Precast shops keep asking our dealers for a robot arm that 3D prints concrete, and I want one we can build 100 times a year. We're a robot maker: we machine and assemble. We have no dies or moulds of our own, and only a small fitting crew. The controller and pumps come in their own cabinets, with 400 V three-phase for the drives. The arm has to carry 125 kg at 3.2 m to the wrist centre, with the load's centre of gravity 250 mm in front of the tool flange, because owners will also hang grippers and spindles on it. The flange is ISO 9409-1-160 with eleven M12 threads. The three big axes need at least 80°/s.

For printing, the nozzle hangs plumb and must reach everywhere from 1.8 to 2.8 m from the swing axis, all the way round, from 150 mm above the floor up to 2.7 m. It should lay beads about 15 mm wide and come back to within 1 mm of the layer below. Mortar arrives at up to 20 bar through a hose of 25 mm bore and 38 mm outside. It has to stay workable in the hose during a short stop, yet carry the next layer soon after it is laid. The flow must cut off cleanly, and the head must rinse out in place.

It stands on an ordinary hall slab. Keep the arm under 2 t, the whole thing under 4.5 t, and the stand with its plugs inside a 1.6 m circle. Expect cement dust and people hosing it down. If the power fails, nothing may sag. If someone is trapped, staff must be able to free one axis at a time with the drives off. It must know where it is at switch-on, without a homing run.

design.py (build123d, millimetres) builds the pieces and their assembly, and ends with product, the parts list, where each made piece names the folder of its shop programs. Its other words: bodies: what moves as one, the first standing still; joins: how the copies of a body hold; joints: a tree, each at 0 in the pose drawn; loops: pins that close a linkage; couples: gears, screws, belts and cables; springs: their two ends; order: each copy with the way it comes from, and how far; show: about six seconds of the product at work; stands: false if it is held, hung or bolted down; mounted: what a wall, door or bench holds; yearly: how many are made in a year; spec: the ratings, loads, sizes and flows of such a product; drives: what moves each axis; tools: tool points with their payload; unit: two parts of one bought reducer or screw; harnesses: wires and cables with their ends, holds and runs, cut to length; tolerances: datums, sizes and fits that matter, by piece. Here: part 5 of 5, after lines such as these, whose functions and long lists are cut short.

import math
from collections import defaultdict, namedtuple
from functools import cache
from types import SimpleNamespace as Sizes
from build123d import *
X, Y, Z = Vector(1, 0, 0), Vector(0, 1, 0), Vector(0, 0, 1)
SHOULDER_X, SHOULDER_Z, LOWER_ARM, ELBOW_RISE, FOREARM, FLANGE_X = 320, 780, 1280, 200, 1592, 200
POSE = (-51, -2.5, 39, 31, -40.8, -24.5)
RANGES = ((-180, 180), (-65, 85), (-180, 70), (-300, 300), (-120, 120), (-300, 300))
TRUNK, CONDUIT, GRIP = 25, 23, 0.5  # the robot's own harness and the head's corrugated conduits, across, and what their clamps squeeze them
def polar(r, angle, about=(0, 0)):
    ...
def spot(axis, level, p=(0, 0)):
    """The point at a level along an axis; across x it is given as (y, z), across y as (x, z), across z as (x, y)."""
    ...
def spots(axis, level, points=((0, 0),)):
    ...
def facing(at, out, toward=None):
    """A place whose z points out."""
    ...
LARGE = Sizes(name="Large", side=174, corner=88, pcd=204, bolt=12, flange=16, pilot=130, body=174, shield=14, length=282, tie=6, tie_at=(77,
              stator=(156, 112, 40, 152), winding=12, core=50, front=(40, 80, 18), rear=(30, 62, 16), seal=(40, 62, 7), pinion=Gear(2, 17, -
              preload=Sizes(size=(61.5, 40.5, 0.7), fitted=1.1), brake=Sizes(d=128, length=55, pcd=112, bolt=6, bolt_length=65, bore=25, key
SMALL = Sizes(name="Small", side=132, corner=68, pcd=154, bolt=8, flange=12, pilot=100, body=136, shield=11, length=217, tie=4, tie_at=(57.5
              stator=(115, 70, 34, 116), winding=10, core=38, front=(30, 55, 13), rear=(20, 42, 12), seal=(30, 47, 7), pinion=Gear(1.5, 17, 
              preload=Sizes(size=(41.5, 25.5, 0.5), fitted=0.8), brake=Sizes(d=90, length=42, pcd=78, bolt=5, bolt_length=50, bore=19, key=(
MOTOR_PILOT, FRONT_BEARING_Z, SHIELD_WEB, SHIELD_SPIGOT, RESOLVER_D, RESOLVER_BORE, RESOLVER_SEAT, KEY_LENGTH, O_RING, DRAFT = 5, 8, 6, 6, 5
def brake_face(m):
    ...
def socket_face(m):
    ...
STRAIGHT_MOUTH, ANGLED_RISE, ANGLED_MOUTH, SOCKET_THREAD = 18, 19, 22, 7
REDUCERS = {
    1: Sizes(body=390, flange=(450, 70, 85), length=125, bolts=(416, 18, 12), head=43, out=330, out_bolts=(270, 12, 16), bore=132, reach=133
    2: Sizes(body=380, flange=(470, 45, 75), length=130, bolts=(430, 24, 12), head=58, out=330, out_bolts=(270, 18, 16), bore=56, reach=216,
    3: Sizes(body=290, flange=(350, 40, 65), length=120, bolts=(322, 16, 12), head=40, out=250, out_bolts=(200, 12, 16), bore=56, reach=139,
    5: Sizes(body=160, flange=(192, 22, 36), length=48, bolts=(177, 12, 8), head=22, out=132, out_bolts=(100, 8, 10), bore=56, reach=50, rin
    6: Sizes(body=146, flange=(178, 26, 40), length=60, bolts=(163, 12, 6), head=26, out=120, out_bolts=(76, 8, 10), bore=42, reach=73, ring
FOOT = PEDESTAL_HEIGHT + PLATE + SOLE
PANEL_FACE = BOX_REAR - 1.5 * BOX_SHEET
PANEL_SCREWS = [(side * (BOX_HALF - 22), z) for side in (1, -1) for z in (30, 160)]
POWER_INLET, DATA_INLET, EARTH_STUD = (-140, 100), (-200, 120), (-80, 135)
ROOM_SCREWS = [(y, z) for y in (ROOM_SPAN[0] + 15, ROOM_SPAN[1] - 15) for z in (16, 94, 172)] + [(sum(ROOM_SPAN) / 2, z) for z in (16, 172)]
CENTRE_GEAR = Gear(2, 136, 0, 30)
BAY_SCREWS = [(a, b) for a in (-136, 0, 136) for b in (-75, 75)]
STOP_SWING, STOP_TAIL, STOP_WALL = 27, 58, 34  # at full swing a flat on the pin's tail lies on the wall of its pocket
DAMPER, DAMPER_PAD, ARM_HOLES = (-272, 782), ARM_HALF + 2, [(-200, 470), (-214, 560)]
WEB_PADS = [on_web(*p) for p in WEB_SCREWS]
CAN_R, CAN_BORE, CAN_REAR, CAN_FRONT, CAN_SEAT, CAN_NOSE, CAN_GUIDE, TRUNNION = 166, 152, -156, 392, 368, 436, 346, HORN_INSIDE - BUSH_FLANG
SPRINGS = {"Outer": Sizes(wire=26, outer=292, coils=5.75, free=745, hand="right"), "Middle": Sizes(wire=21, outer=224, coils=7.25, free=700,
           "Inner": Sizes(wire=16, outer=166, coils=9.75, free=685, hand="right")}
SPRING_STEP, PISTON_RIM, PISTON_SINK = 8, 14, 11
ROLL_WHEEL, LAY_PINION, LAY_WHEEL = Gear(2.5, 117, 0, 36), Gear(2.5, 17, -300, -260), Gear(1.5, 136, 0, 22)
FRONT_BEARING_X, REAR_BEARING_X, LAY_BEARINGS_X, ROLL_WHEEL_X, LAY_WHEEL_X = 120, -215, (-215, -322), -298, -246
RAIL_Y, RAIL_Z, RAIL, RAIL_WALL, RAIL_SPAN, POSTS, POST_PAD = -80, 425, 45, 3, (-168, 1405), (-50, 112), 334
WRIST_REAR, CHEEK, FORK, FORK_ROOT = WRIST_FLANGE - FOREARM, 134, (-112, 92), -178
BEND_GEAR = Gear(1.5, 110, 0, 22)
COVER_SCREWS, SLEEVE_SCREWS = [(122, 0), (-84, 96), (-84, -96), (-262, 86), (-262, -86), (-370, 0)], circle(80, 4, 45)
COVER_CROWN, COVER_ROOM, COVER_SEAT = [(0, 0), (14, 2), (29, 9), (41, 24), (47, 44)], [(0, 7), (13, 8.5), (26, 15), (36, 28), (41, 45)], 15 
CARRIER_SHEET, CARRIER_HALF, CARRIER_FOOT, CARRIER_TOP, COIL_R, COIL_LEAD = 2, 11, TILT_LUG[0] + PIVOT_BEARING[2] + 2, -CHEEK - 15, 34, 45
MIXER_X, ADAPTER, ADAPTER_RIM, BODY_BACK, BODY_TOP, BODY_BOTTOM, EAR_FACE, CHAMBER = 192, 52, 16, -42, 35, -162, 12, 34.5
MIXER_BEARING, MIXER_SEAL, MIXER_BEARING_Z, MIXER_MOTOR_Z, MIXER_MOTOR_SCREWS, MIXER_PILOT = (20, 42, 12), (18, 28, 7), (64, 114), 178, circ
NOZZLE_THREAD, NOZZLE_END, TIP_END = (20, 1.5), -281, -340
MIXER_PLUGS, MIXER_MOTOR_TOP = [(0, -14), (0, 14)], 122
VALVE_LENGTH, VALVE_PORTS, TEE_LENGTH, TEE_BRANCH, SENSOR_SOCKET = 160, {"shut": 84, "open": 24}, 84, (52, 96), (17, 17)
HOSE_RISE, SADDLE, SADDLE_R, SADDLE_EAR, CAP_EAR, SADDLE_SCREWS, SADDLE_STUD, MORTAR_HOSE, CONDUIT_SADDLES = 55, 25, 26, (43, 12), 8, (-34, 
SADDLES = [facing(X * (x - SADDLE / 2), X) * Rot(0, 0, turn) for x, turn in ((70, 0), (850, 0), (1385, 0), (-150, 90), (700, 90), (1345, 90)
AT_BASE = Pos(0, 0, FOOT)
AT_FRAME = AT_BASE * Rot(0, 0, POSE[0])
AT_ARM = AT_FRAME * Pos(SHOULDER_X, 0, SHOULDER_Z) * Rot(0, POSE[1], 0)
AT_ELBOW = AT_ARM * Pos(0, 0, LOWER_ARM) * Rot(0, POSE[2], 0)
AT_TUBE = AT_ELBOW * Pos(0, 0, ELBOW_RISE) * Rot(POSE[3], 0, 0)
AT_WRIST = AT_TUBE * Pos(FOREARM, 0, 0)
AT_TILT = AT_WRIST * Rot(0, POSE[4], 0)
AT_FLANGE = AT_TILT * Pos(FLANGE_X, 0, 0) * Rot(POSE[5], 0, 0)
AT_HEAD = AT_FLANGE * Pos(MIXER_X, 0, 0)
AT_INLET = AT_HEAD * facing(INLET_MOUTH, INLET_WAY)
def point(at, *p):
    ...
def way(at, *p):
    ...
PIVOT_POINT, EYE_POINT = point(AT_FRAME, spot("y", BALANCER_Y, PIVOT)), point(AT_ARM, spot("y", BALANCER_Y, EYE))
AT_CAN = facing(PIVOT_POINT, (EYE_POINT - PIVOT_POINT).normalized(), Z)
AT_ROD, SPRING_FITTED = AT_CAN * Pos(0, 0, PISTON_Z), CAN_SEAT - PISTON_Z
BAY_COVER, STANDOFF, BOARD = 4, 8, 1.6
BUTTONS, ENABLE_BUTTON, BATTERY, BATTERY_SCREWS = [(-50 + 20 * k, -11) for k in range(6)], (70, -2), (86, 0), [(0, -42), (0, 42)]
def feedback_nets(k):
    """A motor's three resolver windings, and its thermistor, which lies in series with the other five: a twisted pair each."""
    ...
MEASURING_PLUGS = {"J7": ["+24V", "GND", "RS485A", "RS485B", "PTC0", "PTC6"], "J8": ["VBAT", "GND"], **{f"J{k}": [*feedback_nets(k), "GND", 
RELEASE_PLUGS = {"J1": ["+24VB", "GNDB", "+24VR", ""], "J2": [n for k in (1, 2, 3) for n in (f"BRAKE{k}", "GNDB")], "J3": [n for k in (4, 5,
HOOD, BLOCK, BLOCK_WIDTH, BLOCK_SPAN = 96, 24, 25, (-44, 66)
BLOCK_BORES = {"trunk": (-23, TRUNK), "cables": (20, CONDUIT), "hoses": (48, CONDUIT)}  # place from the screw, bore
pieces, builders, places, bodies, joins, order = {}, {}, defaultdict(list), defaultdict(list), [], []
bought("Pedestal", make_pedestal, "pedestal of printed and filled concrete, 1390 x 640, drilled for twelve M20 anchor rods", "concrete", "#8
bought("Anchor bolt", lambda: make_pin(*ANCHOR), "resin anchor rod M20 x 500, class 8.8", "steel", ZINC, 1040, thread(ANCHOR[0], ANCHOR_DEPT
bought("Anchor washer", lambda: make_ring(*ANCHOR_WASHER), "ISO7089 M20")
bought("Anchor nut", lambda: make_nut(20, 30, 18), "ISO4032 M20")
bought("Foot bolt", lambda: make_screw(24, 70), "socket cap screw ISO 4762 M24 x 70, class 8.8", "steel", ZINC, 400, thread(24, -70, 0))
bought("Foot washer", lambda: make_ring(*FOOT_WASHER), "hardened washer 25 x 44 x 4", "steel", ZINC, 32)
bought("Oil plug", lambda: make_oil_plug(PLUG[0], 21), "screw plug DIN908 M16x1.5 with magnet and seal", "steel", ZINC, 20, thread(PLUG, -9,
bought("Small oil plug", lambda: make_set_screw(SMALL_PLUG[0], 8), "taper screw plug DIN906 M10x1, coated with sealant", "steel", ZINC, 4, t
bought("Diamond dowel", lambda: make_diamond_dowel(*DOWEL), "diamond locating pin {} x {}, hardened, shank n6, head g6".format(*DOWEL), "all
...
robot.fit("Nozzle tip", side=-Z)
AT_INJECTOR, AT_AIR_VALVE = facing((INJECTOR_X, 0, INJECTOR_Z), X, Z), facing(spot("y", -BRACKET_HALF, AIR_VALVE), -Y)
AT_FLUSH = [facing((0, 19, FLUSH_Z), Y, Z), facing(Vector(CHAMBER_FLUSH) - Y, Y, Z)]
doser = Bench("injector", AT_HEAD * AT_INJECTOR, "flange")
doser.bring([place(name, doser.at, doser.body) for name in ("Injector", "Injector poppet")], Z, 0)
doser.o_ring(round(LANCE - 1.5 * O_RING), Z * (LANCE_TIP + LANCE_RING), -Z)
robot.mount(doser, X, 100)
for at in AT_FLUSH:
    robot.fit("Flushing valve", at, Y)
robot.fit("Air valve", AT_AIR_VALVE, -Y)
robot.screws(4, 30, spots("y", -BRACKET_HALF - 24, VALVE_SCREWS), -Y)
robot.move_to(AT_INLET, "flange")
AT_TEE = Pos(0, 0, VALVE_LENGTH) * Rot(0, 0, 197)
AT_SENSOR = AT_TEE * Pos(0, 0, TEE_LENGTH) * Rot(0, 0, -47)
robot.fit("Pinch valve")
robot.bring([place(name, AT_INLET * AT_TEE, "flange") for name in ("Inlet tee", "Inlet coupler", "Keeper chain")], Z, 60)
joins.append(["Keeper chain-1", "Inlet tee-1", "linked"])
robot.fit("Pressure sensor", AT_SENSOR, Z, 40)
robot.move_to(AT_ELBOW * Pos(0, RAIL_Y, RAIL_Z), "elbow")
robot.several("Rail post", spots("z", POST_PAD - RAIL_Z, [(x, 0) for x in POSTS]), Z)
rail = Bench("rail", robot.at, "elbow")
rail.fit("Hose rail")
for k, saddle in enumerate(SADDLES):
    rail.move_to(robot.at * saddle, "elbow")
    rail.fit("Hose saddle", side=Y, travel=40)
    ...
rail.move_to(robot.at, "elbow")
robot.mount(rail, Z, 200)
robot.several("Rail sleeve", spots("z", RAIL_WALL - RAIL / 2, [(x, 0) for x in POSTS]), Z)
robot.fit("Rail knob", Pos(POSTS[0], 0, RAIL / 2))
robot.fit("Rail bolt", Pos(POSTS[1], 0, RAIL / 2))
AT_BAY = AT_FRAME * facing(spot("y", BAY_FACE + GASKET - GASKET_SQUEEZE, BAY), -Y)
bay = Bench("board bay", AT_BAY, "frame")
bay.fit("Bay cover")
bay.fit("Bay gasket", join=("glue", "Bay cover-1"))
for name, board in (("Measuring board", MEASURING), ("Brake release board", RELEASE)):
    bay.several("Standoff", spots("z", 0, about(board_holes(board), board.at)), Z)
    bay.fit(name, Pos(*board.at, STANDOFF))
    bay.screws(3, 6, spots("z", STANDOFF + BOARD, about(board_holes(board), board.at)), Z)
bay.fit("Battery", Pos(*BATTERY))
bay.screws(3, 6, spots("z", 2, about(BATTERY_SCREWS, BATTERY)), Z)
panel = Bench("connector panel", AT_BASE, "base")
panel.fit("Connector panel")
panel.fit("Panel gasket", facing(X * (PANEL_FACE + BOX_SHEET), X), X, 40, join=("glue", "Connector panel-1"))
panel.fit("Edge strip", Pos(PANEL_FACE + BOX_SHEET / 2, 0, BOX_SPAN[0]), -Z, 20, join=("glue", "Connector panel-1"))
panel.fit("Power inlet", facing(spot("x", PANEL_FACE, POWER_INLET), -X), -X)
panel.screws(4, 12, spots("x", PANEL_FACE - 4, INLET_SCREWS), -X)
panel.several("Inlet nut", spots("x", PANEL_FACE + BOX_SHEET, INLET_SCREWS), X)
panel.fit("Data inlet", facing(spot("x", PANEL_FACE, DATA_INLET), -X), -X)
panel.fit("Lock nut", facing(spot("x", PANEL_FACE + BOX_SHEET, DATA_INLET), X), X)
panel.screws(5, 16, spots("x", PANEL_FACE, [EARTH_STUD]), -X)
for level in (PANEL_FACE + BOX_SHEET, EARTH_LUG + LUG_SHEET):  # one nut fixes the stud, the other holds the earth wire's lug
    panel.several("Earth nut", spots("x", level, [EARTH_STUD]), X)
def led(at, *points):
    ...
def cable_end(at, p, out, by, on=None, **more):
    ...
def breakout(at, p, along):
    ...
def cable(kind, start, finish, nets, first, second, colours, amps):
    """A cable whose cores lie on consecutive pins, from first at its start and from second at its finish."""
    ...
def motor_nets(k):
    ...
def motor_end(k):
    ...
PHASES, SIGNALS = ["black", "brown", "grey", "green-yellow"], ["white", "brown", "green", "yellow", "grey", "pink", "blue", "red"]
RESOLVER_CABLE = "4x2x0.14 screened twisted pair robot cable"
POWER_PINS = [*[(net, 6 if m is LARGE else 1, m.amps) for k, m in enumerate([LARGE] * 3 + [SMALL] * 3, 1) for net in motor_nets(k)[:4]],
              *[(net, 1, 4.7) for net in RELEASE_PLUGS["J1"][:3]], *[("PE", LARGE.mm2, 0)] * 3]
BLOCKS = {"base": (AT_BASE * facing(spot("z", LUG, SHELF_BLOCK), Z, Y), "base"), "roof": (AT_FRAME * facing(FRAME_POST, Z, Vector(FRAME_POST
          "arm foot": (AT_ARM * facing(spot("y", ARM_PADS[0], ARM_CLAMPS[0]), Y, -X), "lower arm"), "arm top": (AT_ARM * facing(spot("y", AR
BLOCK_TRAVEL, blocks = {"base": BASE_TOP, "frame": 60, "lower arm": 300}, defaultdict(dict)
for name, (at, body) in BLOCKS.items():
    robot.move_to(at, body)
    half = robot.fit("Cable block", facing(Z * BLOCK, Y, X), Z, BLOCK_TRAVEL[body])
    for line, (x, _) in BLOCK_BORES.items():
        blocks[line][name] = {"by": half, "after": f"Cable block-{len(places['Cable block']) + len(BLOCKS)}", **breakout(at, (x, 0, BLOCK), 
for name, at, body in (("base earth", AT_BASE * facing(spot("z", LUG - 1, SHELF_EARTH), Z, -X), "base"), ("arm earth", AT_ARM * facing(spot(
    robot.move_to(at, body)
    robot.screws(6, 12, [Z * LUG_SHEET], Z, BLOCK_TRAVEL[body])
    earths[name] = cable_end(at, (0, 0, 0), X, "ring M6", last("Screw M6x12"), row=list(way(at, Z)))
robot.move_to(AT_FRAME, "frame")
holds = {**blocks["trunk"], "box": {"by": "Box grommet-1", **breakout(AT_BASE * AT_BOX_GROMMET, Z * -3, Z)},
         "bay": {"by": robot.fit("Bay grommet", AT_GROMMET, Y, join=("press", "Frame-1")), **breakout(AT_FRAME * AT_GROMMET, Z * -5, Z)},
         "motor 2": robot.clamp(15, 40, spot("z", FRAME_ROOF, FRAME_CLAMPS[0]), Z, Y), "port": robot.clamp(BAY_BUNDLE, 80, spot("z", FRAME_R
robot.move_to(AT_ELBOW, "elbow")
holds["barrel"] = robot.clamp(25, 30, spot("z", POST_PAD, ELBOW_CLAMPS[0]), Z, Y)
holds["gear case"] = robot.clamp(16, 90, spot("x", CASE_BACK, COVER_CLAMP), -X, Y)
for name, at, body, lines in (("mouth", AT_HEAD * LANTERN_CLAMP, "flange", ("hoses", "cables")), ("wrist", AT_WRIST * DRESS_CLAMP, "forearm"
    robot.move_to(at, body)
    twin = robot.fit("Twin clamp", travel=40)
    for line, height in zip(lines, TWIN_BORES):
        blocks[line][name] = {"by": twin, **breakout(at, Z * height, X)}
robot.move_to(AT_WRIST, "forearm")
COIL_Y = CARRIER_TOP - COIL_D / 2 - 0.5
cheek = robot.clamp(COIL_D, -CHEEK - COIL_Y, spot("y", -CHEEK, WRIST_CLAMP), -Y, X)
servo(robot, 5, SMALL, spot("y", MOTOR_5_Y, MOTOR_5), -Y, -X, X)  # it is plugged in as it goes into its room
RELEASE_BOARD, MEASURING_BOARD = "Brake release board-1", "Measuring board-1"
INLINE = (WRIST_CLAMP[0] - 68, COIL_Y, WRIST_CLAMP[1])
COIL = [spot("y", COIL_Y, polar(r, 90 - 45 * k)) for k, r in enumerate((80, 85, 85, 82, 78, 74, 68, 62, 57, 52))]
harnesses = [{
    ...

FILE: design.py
    "cables": [cable("6x0.25 screened robot cable", "data", "serial", MEASURING_PLUGS["J7"], 1, 1, SIGNALS, 0.1),
               cable("3x0.75 robot cable", "power", "brake supply", RELEASE_PLUGS["J1"][:3], 25, 1, SIGNALS, 4.7),
               *[c for k, s in sorted(servos.items()) for c in (
                   cable(f"4x{s.size.mm2} PTFE screened robot cable", "power", f"m{k}", motor_nets(k)[:4], 4 * k - 3, 1, PHASES, s.size.amps),
                   cable("2x0.5 robot cable", f"brakes {k // 4}", f"m{k}", motor_nets(k)[4:6], 2 * ((k - 1) % 3) + 1, 5, SIGNALS, s.size.brake.amps),
                   cable(RESOLVER_CABLE, f"resolver {k}", f"m{k}", feedback_nets(k), 1, 7, SIGNALS, 0.02))]]}, {
    "name": "Axis 6", "after": cheek["by"],
    "ends": {"inline": cable_end(AT_WRIST, INLINE, X, "M17 14", mates="Manipulator.m6", body="forearm", row=list(way(AT_WRIST, Z))), "m6": motor_end(6)},
    "holds": {"cheek": cheek, "carrier": {"tie": "Cable carrier-1", **breakout(AT_TILT, (COIL_R, COIL_Y, 0), spot("y", 0, polar(1, COIL_LEAD)))}},
    "runs": [{"via": ["inline", 16.1, "cheek", 660, *led(AT_WRIST, *COIL), "carrier", 124, *led(AT_TILT, (8, COIL_Y + 6, -10), (-6, -120, -5)), "m6"], "cover": "braid"}],
    "wires": [[net, f"inline.{pin}", f"m6.{pin}", f"0.75 mm2 PTFE flex 600 V {PHASES[pin - 1]}" if pin < 5 else f"AWG24 PTFE flex {SIGNALS[(pin - 7) % 8]}", SMALL.amps if pin < 4 else SMALL.brake.amps * (pin in (5, 6))]
              for pin, net in enumerate(motor_nets(6)[:6], 1)],
    "cables": [cable("1x2x0.08 PTFE screened twisted pair robot cable", "inline", "m6", feedback_nets(6)[k:k + 2], 7 + k, 7 + k, SIGNALS[k:], 0.02) for k in range(0, 8, 2)]}, {
    "name": "Battery lead", "after": "Battery-1",
    "ends": {"pack": cable_end(AT_BAY, (BATTERY[0] - 20, 20, 16), -X, "lead", "Battery-1"), "board": {"board": MEASURING_BOARD, "ref": "J8"}},
    "runs": [["pack", 60, *led(AT_BAY, (52, 22, 30), (42, 24, 36)), "board"]],
    "wires": [["VBAT", "pack.1", "board.1", "AWG26 red", 0.01], ["GND", "pack.2", "board.2", "AWG26 black", 0.01]]}, {
    "name": "Power floor cable",
    "ends": {"hood": cable_end(AT_BASE, spot("x", PANEL_FACE - 28 - HOOD, POWER_INLET), -X, "heavy-duty 32", "Power inlet-1", drawn="Power hood-1", amps=20), "cabinet": cable_end(Pos(), (-1300, POWER_INLET[0], 15), X, "open")},
    "runs": [["hood", 1175, *[[x, POWER_INLET[0], z] for x, z in ((-850, 720), (-900, 300), (-1100, 40))], "cabinet"]],
    "cables": [{"kind": "30x1 PTFE screened motor and brake cable, 600 V, of whose cores 12 are 6 mm2 and 3 are 4 mm2", "d": 26, "from": "hood", "to": "cabinet",
                "cores": [[net, str(pin), str(pin), f"{'green-yellow' if net == 'PE' else 'black'} {mm2} mm2", amps * (net != "PE")] for pin, (net, mm2, amps) in enumerate(POWER_PINS, 1)]}]}, {
    "name": "Data floor cable",
    "ends": {"plug": cable_end(AT_BASE, spot("x", PANEL_FACE - STRAIGHT_MOUTH, DATA_INLET), -X, "M23 6", "Data inlet-1"), "cabinet": cable_end(Pos(), (-1300, DATA_INLET[0], 6), X, "open")},
    "runs": [["plug", 1240, *[[x, DATA_INLET[0], z] for x, z in ((-750, 740), (-800, 300), (-1050, 30))], "cabinet"]],
    "cables": [{"kind": "screened serial cable", "d": 9, "from": "plug", "to": "cabinet", "amps": 0.1}]}]

for k, s in sorted(servos.items()):  # inside each motor, the leads of its three units are soldered to the socket
    m, nets = s.size, motor_nets(k)
    level, r, across = m.socket[0], m.lead_hole[0], {"pitch": 1, "row": list(way(s.at, X))}
    for unit, pins, offset, end, length, points in (
            ("stator", (1, 2, 3, 4, 13, 14), 3, cable_end(s.at, (0, r - 3, m.stator[3] + m.winding), Z, "lead", s.stator, **across), 2.9, [(0.8 * r, 0.3 * r, level), (0.45 * r, 0.8 * r, level), (0, r + 1, level - 20), (0, r, brake_face(m))]),
            ("brake", (5, 6), -5, cable_end(s.at, (0, 7 - m.brake.d / 2, brake_face(m) + m.brake.length), Z, "lead", s.brake), 1.75, [(0.75 * r, -0.4 * r, level), (0.3 * r, -0.78 * r, level)]),
            ("resolver", range(7, 13), -2, cable_end(s.at, (0, -RESOLVER_D / 2, m.resolver[0] + 4), -Y, "lead", s.resolver, **across), 1.75, [(0.7 * r, -0.4 * r, level - 3), (0.2 * r, -0.75 * r, level - 3)])):
        harnesses.append({
            "name": f"Motor {k} {unit} leads", "after": s.socket if unit == "resolver" else s.brake,
            "ends": {"socket": cable_end(s.at, (socket_face(m) - SOCKET_THREAD, offset, level), -X, "solder", s.socket, fitted_in_place=True, pitch=1.4, row=list(way(s.at, Z))), unit: end},
            "runs": [["socket", round(length * r), *led(s.at, *points), unit]],
            "wires": [[nets[pin - 1], f"socket.{pin}", f"{unit}.{n}", f"{m.mm2} mm2 PTFE 600 V {PHASES[pin - 1]}" if pin < 5 else f"AWG26 PTFE {SIGNALS[(pin - 7) % 8]}", m.amps if pin < 4 else m.brake.amps * (unit == "brake")]
                      for n, pin in enumerate(pins, 1)]})


def saddle_hold(n):
    return {"by": f"Saddle liner-{n}", "after": f"Hose cap-{n}", **breakout(rail.at * SADDLES[n - 1], (0, HOSE_RISE, SADDLE / 2), Z)}


def rail_tie(x, angle):
    return {"tie": "Hose rail-1", **breakout(rail.at, spot("x", x, polar((RAIL + CONDUIT) / 2 + 0.2, angle)), X)}


def conduit(*via):
    return {"via": list(via), "cover": "conduit 17"}


def through_axis_1(line):
    """A corrugated conduit takes no twist: one ends in the base's block, the next begins in the roof's, and between them the lines run loose, as the trunk's cables do."""
    x = BLOCK_BORES[line][0]
    bore = polar(22, 4 * x + 70)
    return [conduit("floor", 1345, [-1100, x, 200], [-800, x, 470], *led(AT_BASE, (-560, x, -12), (-440, x, 52)), "base"),
            ["base", 900, *led(AT_BASE, (-240, x, 62), (-110, x, 75), (-15, x - 25, 180)), *led(AT_FRAME, (*bore, 350), (35 - x, -75, 455)), "roof"]]


def up_the_arm(length, shoulder_loop):
    """A conduit's way from the frame's roof, past the shoulder, to the top of the lower arm."""
    return ["roof", length, *led(AT_FRAME, *shoulder_loop), "arm foot", 610, "arm top"]


# From the rail each conduit makes one turn beside the wrist's far cheek, which axis 4 unwinds
# The loop from there to the head is long enough for the whole ranges of axes 5 and 6; it stays about 180 above the nozzle's tip
TOP_PORT = AT_HEAD * AT_AIR_VALVE

harnesses += [{
    "name": "Head hoses", "after": cheek["by"],
    "ends": {"floor": cable_end(Pos(), (-1400, 48, 12), X, "open"),
             "accelerator": cable_end(AT_HEAD * AT_INJECTOR, (0, 38, 18), Y, "fitting", "Injector-1"), "pilot": cable_end(AT_HEAD * AT_INJECTOR, (0, -38, 18), -Y, "fitting", "Injector-1"),
             **{name: cable_end(AT_HEAD * AT_FLUSH[k], (60, 0, 36), X, "fitting", f"Flushing valve-{k + 1}") for k, name in enumerate(("water", "chamber water"))}, "air": cable_end(TOP_PORT, (0, -30, 12), -Y, "fitting", "Air valve-1")},
    "holds": {**blocks["hoses"], "rail rear": saddle_hold(1), "rail middle": saddle_hold(2), "rail front": saddle_hold(3)},
    "runs": [*through_axis_1("hoses"),
             conduit(*up_the_arm(1010, [(70, -300, 410), (160, -370, 420), (165, -340, 600), (245, -285, 930)]), 1070,
                     *led(AT_ARM, (-75, -392, 1100), (-95, -412, 1220), (-85, -422, 1310), (-10, -410, 1350)), *led(AT_ELBOW, (-12, -385, 195), (-20, -270, 300), (-30, -175, 405), (-12, -110, 468)),
                     "rail rear", 792, *led(AT_ELBOW, (340, -80, 512), (610, -80, 470)), "rail middle", 536, "rail front", 1520,
                     *led(AT_WRIST, (-90, 130, 270), (0, 290, 150), (-60, 400, -30), (-260, 400, -60), (-380, 280, 60), (-250, 150, 165)), "wrist", 1220,
                     *led(AT_HEAD, (-245, 85, 90), (-205, 145, -40), (-175, 255, -130), (-145, 380, -80), (-120, 390, 80), (-100, 290, 180), (-55, 150, 195)), "mouth"),
             ["mouth", 380, *led(AT_HEAD, (62, 15, 122), (58, -40, 80), (55, -75, 5), (58, -112, -55), (66, -80, -82)), "accelerator"],
             ["mouth", 290, *led(AT_HEAD, (66, 26, 118), (80, 40, 65), (72, 85, 10), (68, 90, -60)), "pilot"],
             ["mouth", 360, *led(AT_HEAD, (58, 26, 116), (58, 36, 62), (40, 68, 0), (4, 62, -140)), "water"], ["mouth", 250, *led(AT_HEAD, (64, 30, 120), (78, 45, 88), (55, 85, 98), (20, 88, 118), (2, 79, 100)), "chamber water"],
             ["mouth", 430, *led(AT_HEAD, (58, 15, 126), (42, -42, 90), (-10, -70, 10), (-55, -65, -80), (-100, -55, -80)), "air"]],
    "cables": [{"kind": f"{colour} PU hose", "d": d, "from": "floor", "to": to} for to, colour, d in (("accelerator", "blue", 6), ("pilot", "orange", 4), ("water", "white", 6), ("chamber water", "white", 6), ("air", "white", 4))]}, {
    "name": "Head cables", "after": cheek["by"],
    "ends": {"floor": cable_end(Pos(), (-1400, 20, 12), X, "open"),
             "mixer": cable_end(AT_HEAD, spot("z", MIXER_MOTOR_Z + MIXER_MOTOR_TOP, MIXER_PLUGS[0]), Z, "M12 power 4", "Mixer encoder-1"),
             "encoder": cable_end(AT_HEAD, spot("z", MIXER_MOTOR_Z + MIXER_MOTOR_TOP, MIXER_PLUGS[1]), Z, "M12 8", "Mixer encoder-1"),
             "pressure": cable_end(AT_INLET * AT_SENSOR, (SENSOR_SOCKET[0], 0, SENSOR_SOCKET[1]), X, "M8 3", "Pressure sensor-1", keyed="labels"), "coil": cable_end(TOP_PORT, (0, 14, 35), Y, "M8 3", "Air valve-1", keyed="labels")},
    "holds": {**blocks["cables"], "rail rear": rail_tie(520, -90), "rail middle": rail_tie(920, 0), "rail front": rail_tie(1360, 0)},
    "runs": [*through_axis_1("cables"),
             conduit(*up_the_arm(1140, [(115, -280, 390), (225, -335, 325), (190, -350, 520), (272, -282, 930)]), 1230,
                     *led(AT_ARM, (-40, -412, 1100), (-65, -430, 1210), (-55, -440, 1290), (20, -422, 1318)), *led(AT_ELBOW, (48, -388, 180), (80, -285, 240), (130, -180, 295), (280, -120, 350)),
                     "rail rear", 406, "rail middle", 452, *led(AT_ELBOW, (1150, -50, 385)), "rail front", 1520,
                     *led(AT_WRIST, (-120, 165, 215), (-40, 310, 100), (-100, 420, -80), (-300, 400, -100), (-400, 275, 20), (-250, 150, 135)), "wrist", 1220,
                     *led(AT_HEAD, (-255, 85, 70), (-210, 145, -55), (-180, 255, -140), (-150, 390, -120), (-110, 405, 30), (-85, 310, 140), (-40, 180, 180)), "mouth"),
             ["mouth", 650, *led(AT_HEAD, (88, 52, 120), (118, 72, 90), (95, 132, 100), (25, 180, 190), (0, 186, 290), (0, 135, 375), (0, 55, 402)), "mixer"],
             ["mouth", 580, *led(AT_HEAD, (86, 54, 124), (110, 74, 100), (90, 126, 110), (25, 170, 195), (0, 172, 285), (0, 130, 355), (0, 70, 382)), "encoder"],
             ["mouth", 350, *led(AT_HEAD, (92, 48, 128), (140, 56, 135), (175, 95, 190), (190, 115, 250)), "pressure"], ["mouth", 400, *led(AT_HEAD, (82, 40, 120), (62, -28, 85), (-5, -66, 85), (-70, -76, 105), (-100, -74, 85)), "coil"]],
    "cables": [cable("3x1 robot cable", "floor", "mixer", ["MIXU", "MIXV", "MIXW"], 1, 1, PHASES, 6), cable("6x0.25 screened robot cable", "floor", "encoder", ["+5VM", "GNDM", "A+", "A-", "B+", "B-"], 4, 1, SIGNALS, 0.1),
               cable("2x0.25 screened robot cable", "floor", "pressure", ["+24VP", "LOOP"], 10, 1, SIGNALS, 0.02), cable("2x0.5 robot cable", "floor", "coil", ["PINCH", "GNDP"], 12, 1, SIGNALS, 0.1)]}]
for (port, level), x, colour, length, points in zip(VALVE_PORTS.items(), (-8, 8), ("yellow", "white"), (360, 285),
                                                    ([(-103, -70, 58), (0, -92, 34), (140, -90, 70)], [(-85, -68, 46), (0, -82, 12), (95, -88, 25)])):
    harnesses.append({
        "name": f"Pinch valve air, {port}",
        "ends": {"valve": cable_end(TOP_PORT, (x, 30, 12), Y, "fitting", "Air valve-1"), "piston": cable_end(AT_INLET, (0, -50, level), -Y, "fitting", "Pinch valve-1")},
        "runs": [["valve", length, *led(AT_HEAD, *points), "piston"]],
        "cables": [{"kind": f"{colour} PU hose", "d": 4, "from": "valve", "to": "piston"}]})

# closing up
for at, body in BLOCKS.values():
    robot.move_to(at, body)
    robot.fit("Cable block", facing(Z * BLOCK, -Y, X), Z, BLOCK_TRAVEL[body])
    robot.several("Block washer", [Z * 2 * BLOCK], Z, 20)
    robot.screws(8, 60, [Z * (2 * BLOCK + BLOCK_WASHER[2])], Z)
robot.move_to(AT_BASE, "base")
robot.mount(panel, -X, 200)
robot.screws(5, 12, spots("x", PANEL_FACE, PANEL_SCREWS + ROOM_SCREWS), -X)
robot.fit("Power hood", facing(spot("x", PANEL_FACE - 28, POWER_INLET), -X), -X)
robot.move_to(AT_BAY, "frame")
robot.mount(bay, -Z, 100)
robot.screws(6, 16, spots("z", -BAY_COVER, BAY_SCREWS), -Z)
robot.move_to(AT_ARM, "lower arm")
for at in WEB_PADS:
    robot.screws(8, 12, [at.position], Plane(at).z_dir)
robot.fit("Damper", facing(spot("x", DAMPER_PAD, DAMPER), X), X)
robot.screws(6, 20, spots("x", DAMPER_PAD + 8, [DAMPER]), X)
for side in (Y, -Y):
    robot.move_to(AT_WRIST * facing(side * CHEEK, side), "forearm")
    robot.fit("Wrist cover", travel=60)  # over gears packed with grease; its film of liquid flange sealant is left out
    robot.screws(6, 25, spots("z", COVER_SEAT, COVER_SCREWS), Z)
for saddle in SADDLES:
    robot.move_to(rail.at * saddle * Pos(0, HOSE_RISE, 0), "elbow")
    robot.fit("Hose cap", side=Y, travel=60)
    robot.screws(8, 20, [spot("y", CAP_EAR, (SADDLE_SCREWS[0], SADDLE / 2))], Y)
    robot.several("Saddle nut", [spot("y", CAP_EAR, (SADDLE_SCREWS[1], SADDLE / 2))], Y, 50)

def copies(name):
    shape = builders[name]()
    return [at * shape for at in places[name]]


if __name__ == "__main__":
    assembly = Compound(children=[
        *copies("Frame"),  # Frame
        *copies("Stop pin"),  # Stop pin
        *copies("Stop axle"),  # Stop axle
        *copies("Screw M10x30"),  # Screw M10x30
        *copies("Reducer 1 case"),  # Reducer 1 case
        *copies("Reducer 1 output"),  # Reducer 1 output
        *copies("Reducer 1 input"),  # Reducer 1 input
        *copies("O-ring 380"),  # O-ring 380
        *copies("Oil plug"),  # Oil plug
        *copies("Dowel"),  # Dowel
        *copies("Screw M12x65"),  # Screw M12x65
        *copies("Diamond dowel"),  # Diamond dowel
        *copies("Centre gear"),  # Centre gear
        *copies("Screw M6x25"),  # Screw M6x25
        *copies("Cable tube"),  # Cable tube
        *copies("Screw M5x14"),  # Screw M5x14
        *copies("Shaft seal 90x110"),  # Shaft seal 90x110
        *copies("Base"),  # Base
        *copies("Screw M12x16"),  # Screw M12x16
        *copies("Screw M16x75"),  # Screw M16x75
        *copies("Mounting plate"),  # Mounting plate
        *copies("Sole plate"),  # Sole plate
        *copies("Pedestal"),  # Pedestal
        *copies("Anchor bolt"),  # Anchor bolt
        *copies("Anchor washer"),  # Anchor washer
        *copies("Anchor nut"),  # Anchor nut
        *copies("Foot washer"),  # Foot washer
        *copies("Foot bolt"),  # Foot bolt
        *copies("Connector box"),  # Connector box
        *copies("Weld nut"),  # Weld nut
        *copies("Box partition"),  # Box partition
        *copies("Box floor"),  # Box floor
        *copies("Box lid"),  # Box lid
        *copies("Box grommet"),  # Box grommet
        *copies("Window strip"),  # Window strip
        *copies("Screw M10x25"),  # Screw M10x25
        *copies("Large pinion shaft"),  # Large pinion shaft
        *copies("Large rotor"),  # Large rotor
        *copies("Large motor housing"),  # Large motor housing
        *copies("Large front bearing inner ring"),  # Large front bearing inner ring
        *copies("Large front bearing outer ring"),  # Large front bearing outer ring
        *copies("Large stator"),  # Large stator
        *copies("Motor pin"),  # Motor pin
        *copies("Large rear bearing inner ring"),  # Large rear bearing inner ring
        *copies("Large rear bearing outer ring"),  # Large rear bearing outer ring
        *copies("Large preload spring"),  # Large preload spring
        *copies("Large motor shield"),  # Large motor shield
        *copies("Large brake key"),  # Large brake key
        *copies("Large brake disc"),  # Large brake disc
        *copies("Large brake"),  # Large brake
        *copies("Screw M6x65"),  # Screw M6x65
        *copies("Resolver rotor"),  # Resolver rotor
        *copies("Large motor cover"),  # Large motor cover
        *copies("Resolver stator"),  # Resolver stator
        *copies("Straight socket"),  # Straight socket
        *copies("Screw M6x120"),  # Screw M6x120
        *copies("Shaft seal 40x62"),  # Shaft seal 40x62
        *copies("O-ring 130"),  # O-ring 130
        *copies("Screw M12x40"),  # Screw M12x40
        *copies("Reducer 2 case"),  # Reducer 2 case
        *copies("Reducer 2 output"),  # Reducer 2 output
        *copies("Reducer 2 input"),  # Reducer 2 input
        *copies("O-ring 370"),  # O-ring 370
        *copies("Stop buffer"),  # Stop buffer
        *copies("Lower arm"),  # Lower arm
        *copies("Screw M16x60"),  # Screw M16x60
        *copies("Hub cap"),  # Hub cap
        *copies("Rod eye"),  # Rod eye
        *copies("Eye bearing inner ring"),  # Eye bearing inner ring
        *copies("Eye bearing outer ring"),  # Eye bearing outer ring
        *copies("Eye spacer"),  # Eye spacer
        *copies("Balancer rod"),  # Balancer rod
        *copies("Spring piston"),  # Spring piston
        *copies("Screw M10x35"),  # Screw M10x35
        *copies("Balancer housing"),  # Balancer housing
        *copies("Rod bush"),  # Rod bush
        *copies("Pivot bush"),  # Pivot bush
        *copies("Outer spring"),  # Outer spring
        *copies("Middle spring"),  # Middle spring
        *copies("Inner spring"),  # Inner spring
        *copies("Balancer end plate"),  # Balancer end plate
        *copies("Pivot pin"),  # Pivot pin
        *copies("Screw M8x20"),  # Screw M8x20
        *copies("Screw M10x16"),  # Screw M10x16
        *copies("Eye pin"),  # Eye pin
        *copies("Screw M6x16"),  # Screw M6x16
        *copies("Elbow housing"),  # Elbow housing
        *copies("Front tube bearing inner ring"),  # Front tube bearing inner ring
        *copies("Front tube bearing outer ring"),  # Front tube bearing outer ring
        *copies("Shaft seal 180x215"),  # Shaft seal 180x215
        *copies("Forearm tube"),  # Forearm tube
        *copies("Seal ring"),  # Seal ring
        *copies("Rear tube bearing inner ring"),  # Rear tube bearing inner ring
        *copies("Rear tube bearing outer ring"),  # Rear tube bearing outer ring
        *copies("Preload shim"),  # Preload shim
        *copies("Layshaft bearing inner ring"),  # Layshaft bearing inner ring
        *copies("Layshaft bearing outer ring"),  # Layshaft bearing outer ring
        *copies("Layshaft"),  # Layshaft
        *copies("Layshaft key"),  # Layshaft key
        *copies("Lay wheel"),  # Lay wheel
        *copies("Roll wheel"),  # Roll wheel
        *copies("Cable sleeve"),  # Cable sleeve
        *copies("Wheel dowel"),  # Wheel dowel
        *copies("Screw M10x80"),  # Screw M10x80
        *copies("Gear cover"),  # Gear cover
        *copies("Screw M8x25"),  # Screw M8x25
        *copies("Shaft seal 50x72"),  # Shaft seal 50x72
        *copies("Small pinion shaft"),  # Small pinion shaft
        *copies("Small rotor"),  # Small rotor
        *copies("Small motor housing"),  # Small motor housing
        *copies("Small front bearing inner ring"),  # Small front bearing inner ring
        *copies("Small front bearing outer ring"),  # Small front bearing outer ring
        *copies("Small stator"),  # Small stator
        *copies("Small rear bearing inner ring"),  # Small rear bearing inner ring
        *copies("Small rear bearing outer ring"),  # Small rear bearing outer ring
        *copies("Small preload spring"),  # Small preload spring
        *copies("Small motor shield"),  # Small motor shield
        *copies("Small brake key"),  # Small brake key
        *copies("Small brake disc"),  # Small brake disc
        *copies("Small brake"),  # Small brake
        *copies("Screw M5x50"),  # Screw M5x50
        *copies("Small motor cover"),  # Small motor cover
        *copies("Angled socket"),  # Angled socket
        *copies("Screw M4x90"),  # Screw M4x90
        *copies("Shaft seal 30x47"),  # Shaft seal 30x47
        *copies("O-ring 100"),  # O-ring 100
        *copies("Reducer 3 case"),  # Reducer 3 case
        *copies("Reducer 3 output"),  # Reducer 3 output
        *copies("Reducer 3 input"),  # Reducer 3 input
        *copies("O-ring 280"),  # O-ring 280
        *copies("Screw M12x45"),  # Screw M12x45
        *copies("Screw M16x55"),  # Screw M16x55
        *copies("Extender"),  # Extender
        *copies("Tilt housing"),  # Tilt housing
        *copies("Pivot bearing inner ring"),  # Pivot bearing inner ring
        *copies("Pivot bearing outer ring"),  # Pivot bearing outer ring
        *copies("Reducer 6 case"),  # Reducer 6 case
        *copies("Reducer 6 output"),  # Reducer 6 output
        *copies("Reducer 6 input"),  # Reducer 6 input
        *copies("O-ring 140"),  # O-ring 140
        *copies("Small oil plug"),  # Small oil plug
        *copies("Tool disc"),  # Tool disc
        *copies("Wrist housing"),  # Wrist housing
        *copies("Wrist buffer"),  # Wrist buffer
        *copies("Reducer 5 case"),  # Reducer 5 case
        *copies("Reducer 5 output"),  # Reducer 5 output
        *copies("Reducer 5 input"),  # Reducer 5 input
        *copies("O-ring 154"),  # O-ring 154
        *copies("Screw M8x30"),  # Screw M8x30
        *copies("Screw M10x55"),  # Screw M10x55
        *copies("Bend wheel"),  # Bend wheel
        *copies("Idler stud"),  # Idler stud
        *copies("Idler gear"),  # Idler gear
        *copies("Idler bearing inner ring"),  # Idler bearing inner ring
        *copies("Idler bearing outer ring"),  # Idler bearing outer ring
        *copies("Idler washer"),  # Idler washer
        *copies("Idler bolt"),  # Idler bolt
        *copies("Pivot sleeve"),  # Pivot sleeve
        *copies("Cable carrier"),  # Cable carrier
        *copies("Screw M4x12"),  # Screw M4x12
        *copies("Head bracket"),  # Head bracket
        *copies("Adapter plate"),  # Adapter plate
        *copies("Screw M10x65"),  # Screw M10x65
        *copies("Tool dowel"),  # Tool dowel
        *copies("Screw M12x30"),  # Screw M12x30
        *copies("Mixer shaft"),  # Mixer shaft
        *copies("Mixer bearing inner ring"),  # Mixer bearing inner ring
        *copies("Mixer bearing outer ring"),  # Mixer bearing outer ring
        *copies("Bearing lantern"),  # Bearing lantern
        *copies("Circlip"),  # Circlip
        *copies("Mixer seal"),  # Mixer seal
        *copies("O-ring 38"),  # O-ring 38
        *copies("Mixing pin"),  # Mixing pin
        *copies("Coupling"),  # Coupling
        *copies("Mixer motor"),  # Mixer motor
        *copies("Mixer encoder"),  # Mixer encoder
        *copies("Mixer motor shaft"),  # Mixer motor shaft
        *copies("Mixer body"),  # Mixer body
        *copies("Screw M8x70"),  # Screw M8x70
        *copies("Lantern dowel"),  # Lantern dowel
        *copies("Nozzle"),  # Nozzle
        *copies("Screw M6x20"),  # Screw M6x20
        *copies("Nozzle tip"),  # Nozzle tip
        *copies("Injector"),  # Injector
        *copies("Injector poppet"),  # Injector poppet
        *copies("O-ring 7"),  # O-ring 7
        *copies("Flushing valve"),  # Flushing valve
        *copies("Air valve"),  # Air valve
        *copies("Screw M4x30"),  # Screw M4x30
        *copies("Pinch valve"),  # Pinch valve
        *copies("Inlet tee"),  # Inlet tee
        *copies("Inlet coupler"),  # Inlet coupler
        *copies("Pressure sensor"),  # Pressure sensor
        *copies("Rail post"),  # Rail post
        *copies("Hose rail"),  # Hose rail
        *copies("Hose saddle"),  # Hose saddle
        *copies("Screw M8x16"),  # Screw M8x16
        *copies("Saddle stud"),  # Saddle stud
        *copies("Saddle liner"),  # Saddle liner
        *copies("Saddle nut"),  # Saddle nut
        *copies("Keeper chain"),  # Keeper chain
        *copies("Rail sleeve"),  # Rail sleeve
        *copies("Rail knob"),  # Rail knob
        *copies("Rail bolt"),  # Rail bolt
        *copies("Twin clamp"),  # Twin clamp
        *copies("Bay cover"),  # Bay cover
        *copies("Bay gasket"),  # Bay gasket
        *copies("Standoff"),  # Standoff
        *copies("Measuring board"),  # Measuring board
        *copies("Screw M3x6"),  # Screw M3x6
        *copies("Brake release board"),  # Brake release board
        *copies("Battery"),  # Battery
        *copies("Connector panel"),  # Connector panel
        *copies("Panel gasket"),  # Panel gasket
        *copies("Edge strip"),  # Edge strip
        *copies("Power inlet"),  # Power inlet
        *copies("Inlet nut"),  # Inlet nut
        *copies("Data inlet"),  # Data inlet
        *copies("Lock nut"),  # Lock nut
        *copies("Screw M5x16"),  # Screw M5x16
        *copies("Earth nut"),  # Earth nut
        *copies("Cable block"),  # Cable block

        *copies("Screw M6x12"),  # Screw M6x12
        *copies("Bay grommet"),  # Bay grommet
        *copies("Cable clamp 15"),  # Cable clamp 15
        *copies("Cable clamp 22"),  # Cable clamp 22
        *copies("Cable clamp 25"),  # Cable clamp 25
        *copies("Cable clamp 16"),  # Cable clamp 16
        *copies("Cable clamp 10"),  # Cable clamp 10
        *copies("Block washer"),  # Block washer
        *copies("Screw M8x60"),  # Screw M8x60
        *copies("Screw M5x12"),  # Screw M5x12
        *copies("Power hood"),  # Power hood
        *copies("Screw M8x12"),  # Screw M8x12
        *copies("Damper"),  # Damper
        *copies("Wrist cover"),  # Wrist cover
        *copies("Hose cap"),  # Hose cap
    ])


# ---------------------------------------------------------------- the product
def hinge(name, on, moves, at, axis, **more):
    return {"name": name, "type": "hinge", "on": on, "moves": moves, "at": list(at.position), "axis": list(way(at, axis)), **more}


LINKS = ["base", "frame", "lower arm", "elbow", "forearm", "tilt", "flange"]
AXES = [(AT_FRAME, Z), (AT_ARM, Y), (AT_ELBOW, Y), (AT_TUBE, X), (AT_TILT, Y), (AT_FLANGE, X)]
# Rated torque is the motor's times the ratio, less 15% in a reducer and 2.5% in each spur stage, and no more than the reducer's own.
# Axis 2 carries up to 14,800 N m; the balancer takes up to 10,100 of it, and leaves the drive 6,330 at most, or 6,700 with the load 300 off the flange.
RATINGS = [(4800, 11000, 110), (6930, 15000, 90), (5400, 11000, 90), (730, 2000, 150), (780, 1950, 120), (600, 1500, 235)]  # rated and peak N m, degrees a second
ROTOR_SENSE = {5: -1, 6: -1}
MASS_ARM, MASS_HEAD, MASS_STAND = 1750, 35, 2040  # kg; head with its lines, and pedestal with its plates, are estimates


def printing(x, y, z):
    out, up = math.hypot(x, y) - MIXER_X - FLANGE_X - SHOULDER_X, z - TIP_END - FOOT - SHOULDER_Z
    span, upper = math.hypot(out, up), math.hypot(FOREARM, ELBOW_RISE)
    shoulder = math.degrees(math.atan2(out, up) - math.acos((LOWER_ARM ** 2 + span ** 2 - upper ** 2) / (2 * LOWER_ARM * span)))
    bend = 90 + math.degrees(math.atan2(ELBOW_RISE, FOREARM) - math.acos((LOWER_ARM ** 2 + upper ** 2 - span ** 2) / (2 * LOWER_ARM * upper)))
    values = (math.degrees(math.atan2(y, x)), shoulder, bend, 0, -shoulder - bend, 0)
    return {f"axis {k + 1}": round(value - POSE[k], 1) for k, value in enumerate(values)}


product = {
    "name": "Concrete 3D printing robot: six-axis arm, 125 kg at 3.2 m, with mixing head and pedestal",
    "yearly": 100,
    "pieces": pieces,
    "bodies": dict(bodies),
    "joins": joins,
    "joints": [
        *[hinge(f"axis {k + 1}", LINKS[k], LINKS[k + 1], *AXES[k], range=[end - POSE[k] for end in RANGES[k]]) for k in range(6)],
        *[hinge(f"rotor {k}", s.body, f"rotor {k}", s.at, Z * ROTOR_SENSE.get(k, 1)) for k, s in sorted(servos.items())],
        hinge("centre gear", "frame", "centre gear", gear.at, Z),
        hinge("layshaft", "elbow", "layshaft", lay.at * Pos(0, 0, LAY_WHEEL_X), Z),
        hinge("bend wheel", "forearm", "bend wheel", places["Bend wheel"][0], Z),
        hinge("idler", "forearm", "idler", idler.at, Z),
        hinge("stop pin", "frame", "stop pin", pin.at, X, range=[-STOP_SWING, STOP_SWING], holds_by="load"),  # it hangs plumb until the base's block swings it aside, near each end of axis 1
        hinge("balancer pivot", "frame", "balancer", AT_CAN, Y, range=[-19, 20]),
        {"name": "balancer stroke", "type": "slide", "on": "balancer", "moves": "balancer rod", "at": list(point(AT_CAN, 0, 0, CAN_FRONT)), "axis": list(way(AT_CAN, Z)), "range": [-1, 258]},
        hinge("mixer", "flange", "mixer", AT_HEAD * Pos(0, 0, MIXER_BEARING_Z[1]), Z)],
    "loops": [{"between": ["balancer rod", "lower arm"], "at": list(EYE_POINT), "axis": list(way(AT_ARM, Y))}],
    "couples": [
        *[{"follows": follower, "drive": f"axis {k}", "ratio": sense * REDUCERS[k].ratio, "between": [f"Reducer {k} input-1", f"Reducer {k} output-1"], "unit": True}
          for k, follower, sense in ((1, "centre gear", 1), (2, "rotor 2", 1), (3, "rotor 3", -1), (5, "bend wheel", -1), (6, "rotor 6", 1))],
        {"follows": "rotor 1", "drive": "centre gear", "ratio": -CENTRE_GEAR.teeth / LARGE.pinion.teeth, "between": [servos[1].shaft, "Centre gear-1"]},
        {"follows": "layshaft", "drive": "axis 4", "ratio": -ROLL_WHEEL.teeth / LAY_PINION.teeth, "between": ["Layshaft-1", "Roll wheel-1"]},
        {"follows": "rotor 4", "drive": "layshaft", "ratio": -LAY_WHEEL.teeth / SMALL.pinion.teeth, "between": [servos[4].shaft, "Lay wheel-1"]},
        {"follows": "idler", "drive": "bend wheel", "ratio": -1, "between": ["Idler gear-1", "Bend wheel-1"]},
        {"follows": "rotor 5", "drive": "idler", "ratio": -BEND_GEAR.teeth / SMALL.pinion.teeth, "between": [servos[5].shaft, "Idler gear-1"]}],
    "springs": [{"copy": f"{name} spring-1", "from": ["balancer", list(point(AT_CAN, 0, 0, CAN_SEAT + k * SPRING_STEP))], "to": ["balancer rod", list(point(AT_ROD, 0, 0, k * SPRING_STEP))]} for k, name in enumerate(SPRINGS)],
    "drives": [
        *[{"joint": f"axis {k}", "by": [servos[k].stator, servos[k].rotor], "rated": rated, "peak": peak, "speed": speed, "brake": True} for k, (rated, peak, speed) in enumerate(RATINGS, 1)],
        {"joint": "mixer", "by": ["Mixer motor-1", "Mixer motor shaft-1"], "rated": 3.5, "peak": 8, "speed": 3600}],
    "tools": [{"on": "Tool disc-1", "at": list(AT_FLANGE.position), "payload_kg": 125}],
    "harnesses": harnesses,
    "tolerances": {"together": [["Gear cover", "Elbow housing"]]},  # their dowel holes are reamed through both, and they stay a pair
    "order": order + robot.steps,
    "show": [
        {"move": {**printing(1950, -1000, 350), "mixer": 360}, "seconds": 1.6},
        *[{"move": {**printing(*polar(450, 180 + 30 * k, (2400, -1000)), 350 + k), "mixer": 360 * (k + 1)}, "seconds": 0.3, "steady": True} for k in range(1, 13)],
        {"move": {**printing(-1500, 1500, 1500), "axis 6": 60}, "seconds": 2},
        {"move": {f"axis {k}": 0 for k in range(1, 7)}, "seconds": 2}],
    "stands": False,
    "mounted": ["Pedestal-1"],  # its filling is cast round starter bars in the floor slab
    "spec": {"grams": 1000 * (MASS_ARM + MASS_HEAD + MASS_STAND), "volts": 400, "mates": [["Tool disc-1", "PCD 160"]],
             "flows": [{"of": "mortar", "bar": 20, "in": list(point(AT_INLET * AT_TEE, TEE_BRANCH[1], 0, TEE_BRANCH[0])), "out": list(point(AT_HEAD, Z * (TIP_END + 2))), "bore": 8}]},
}
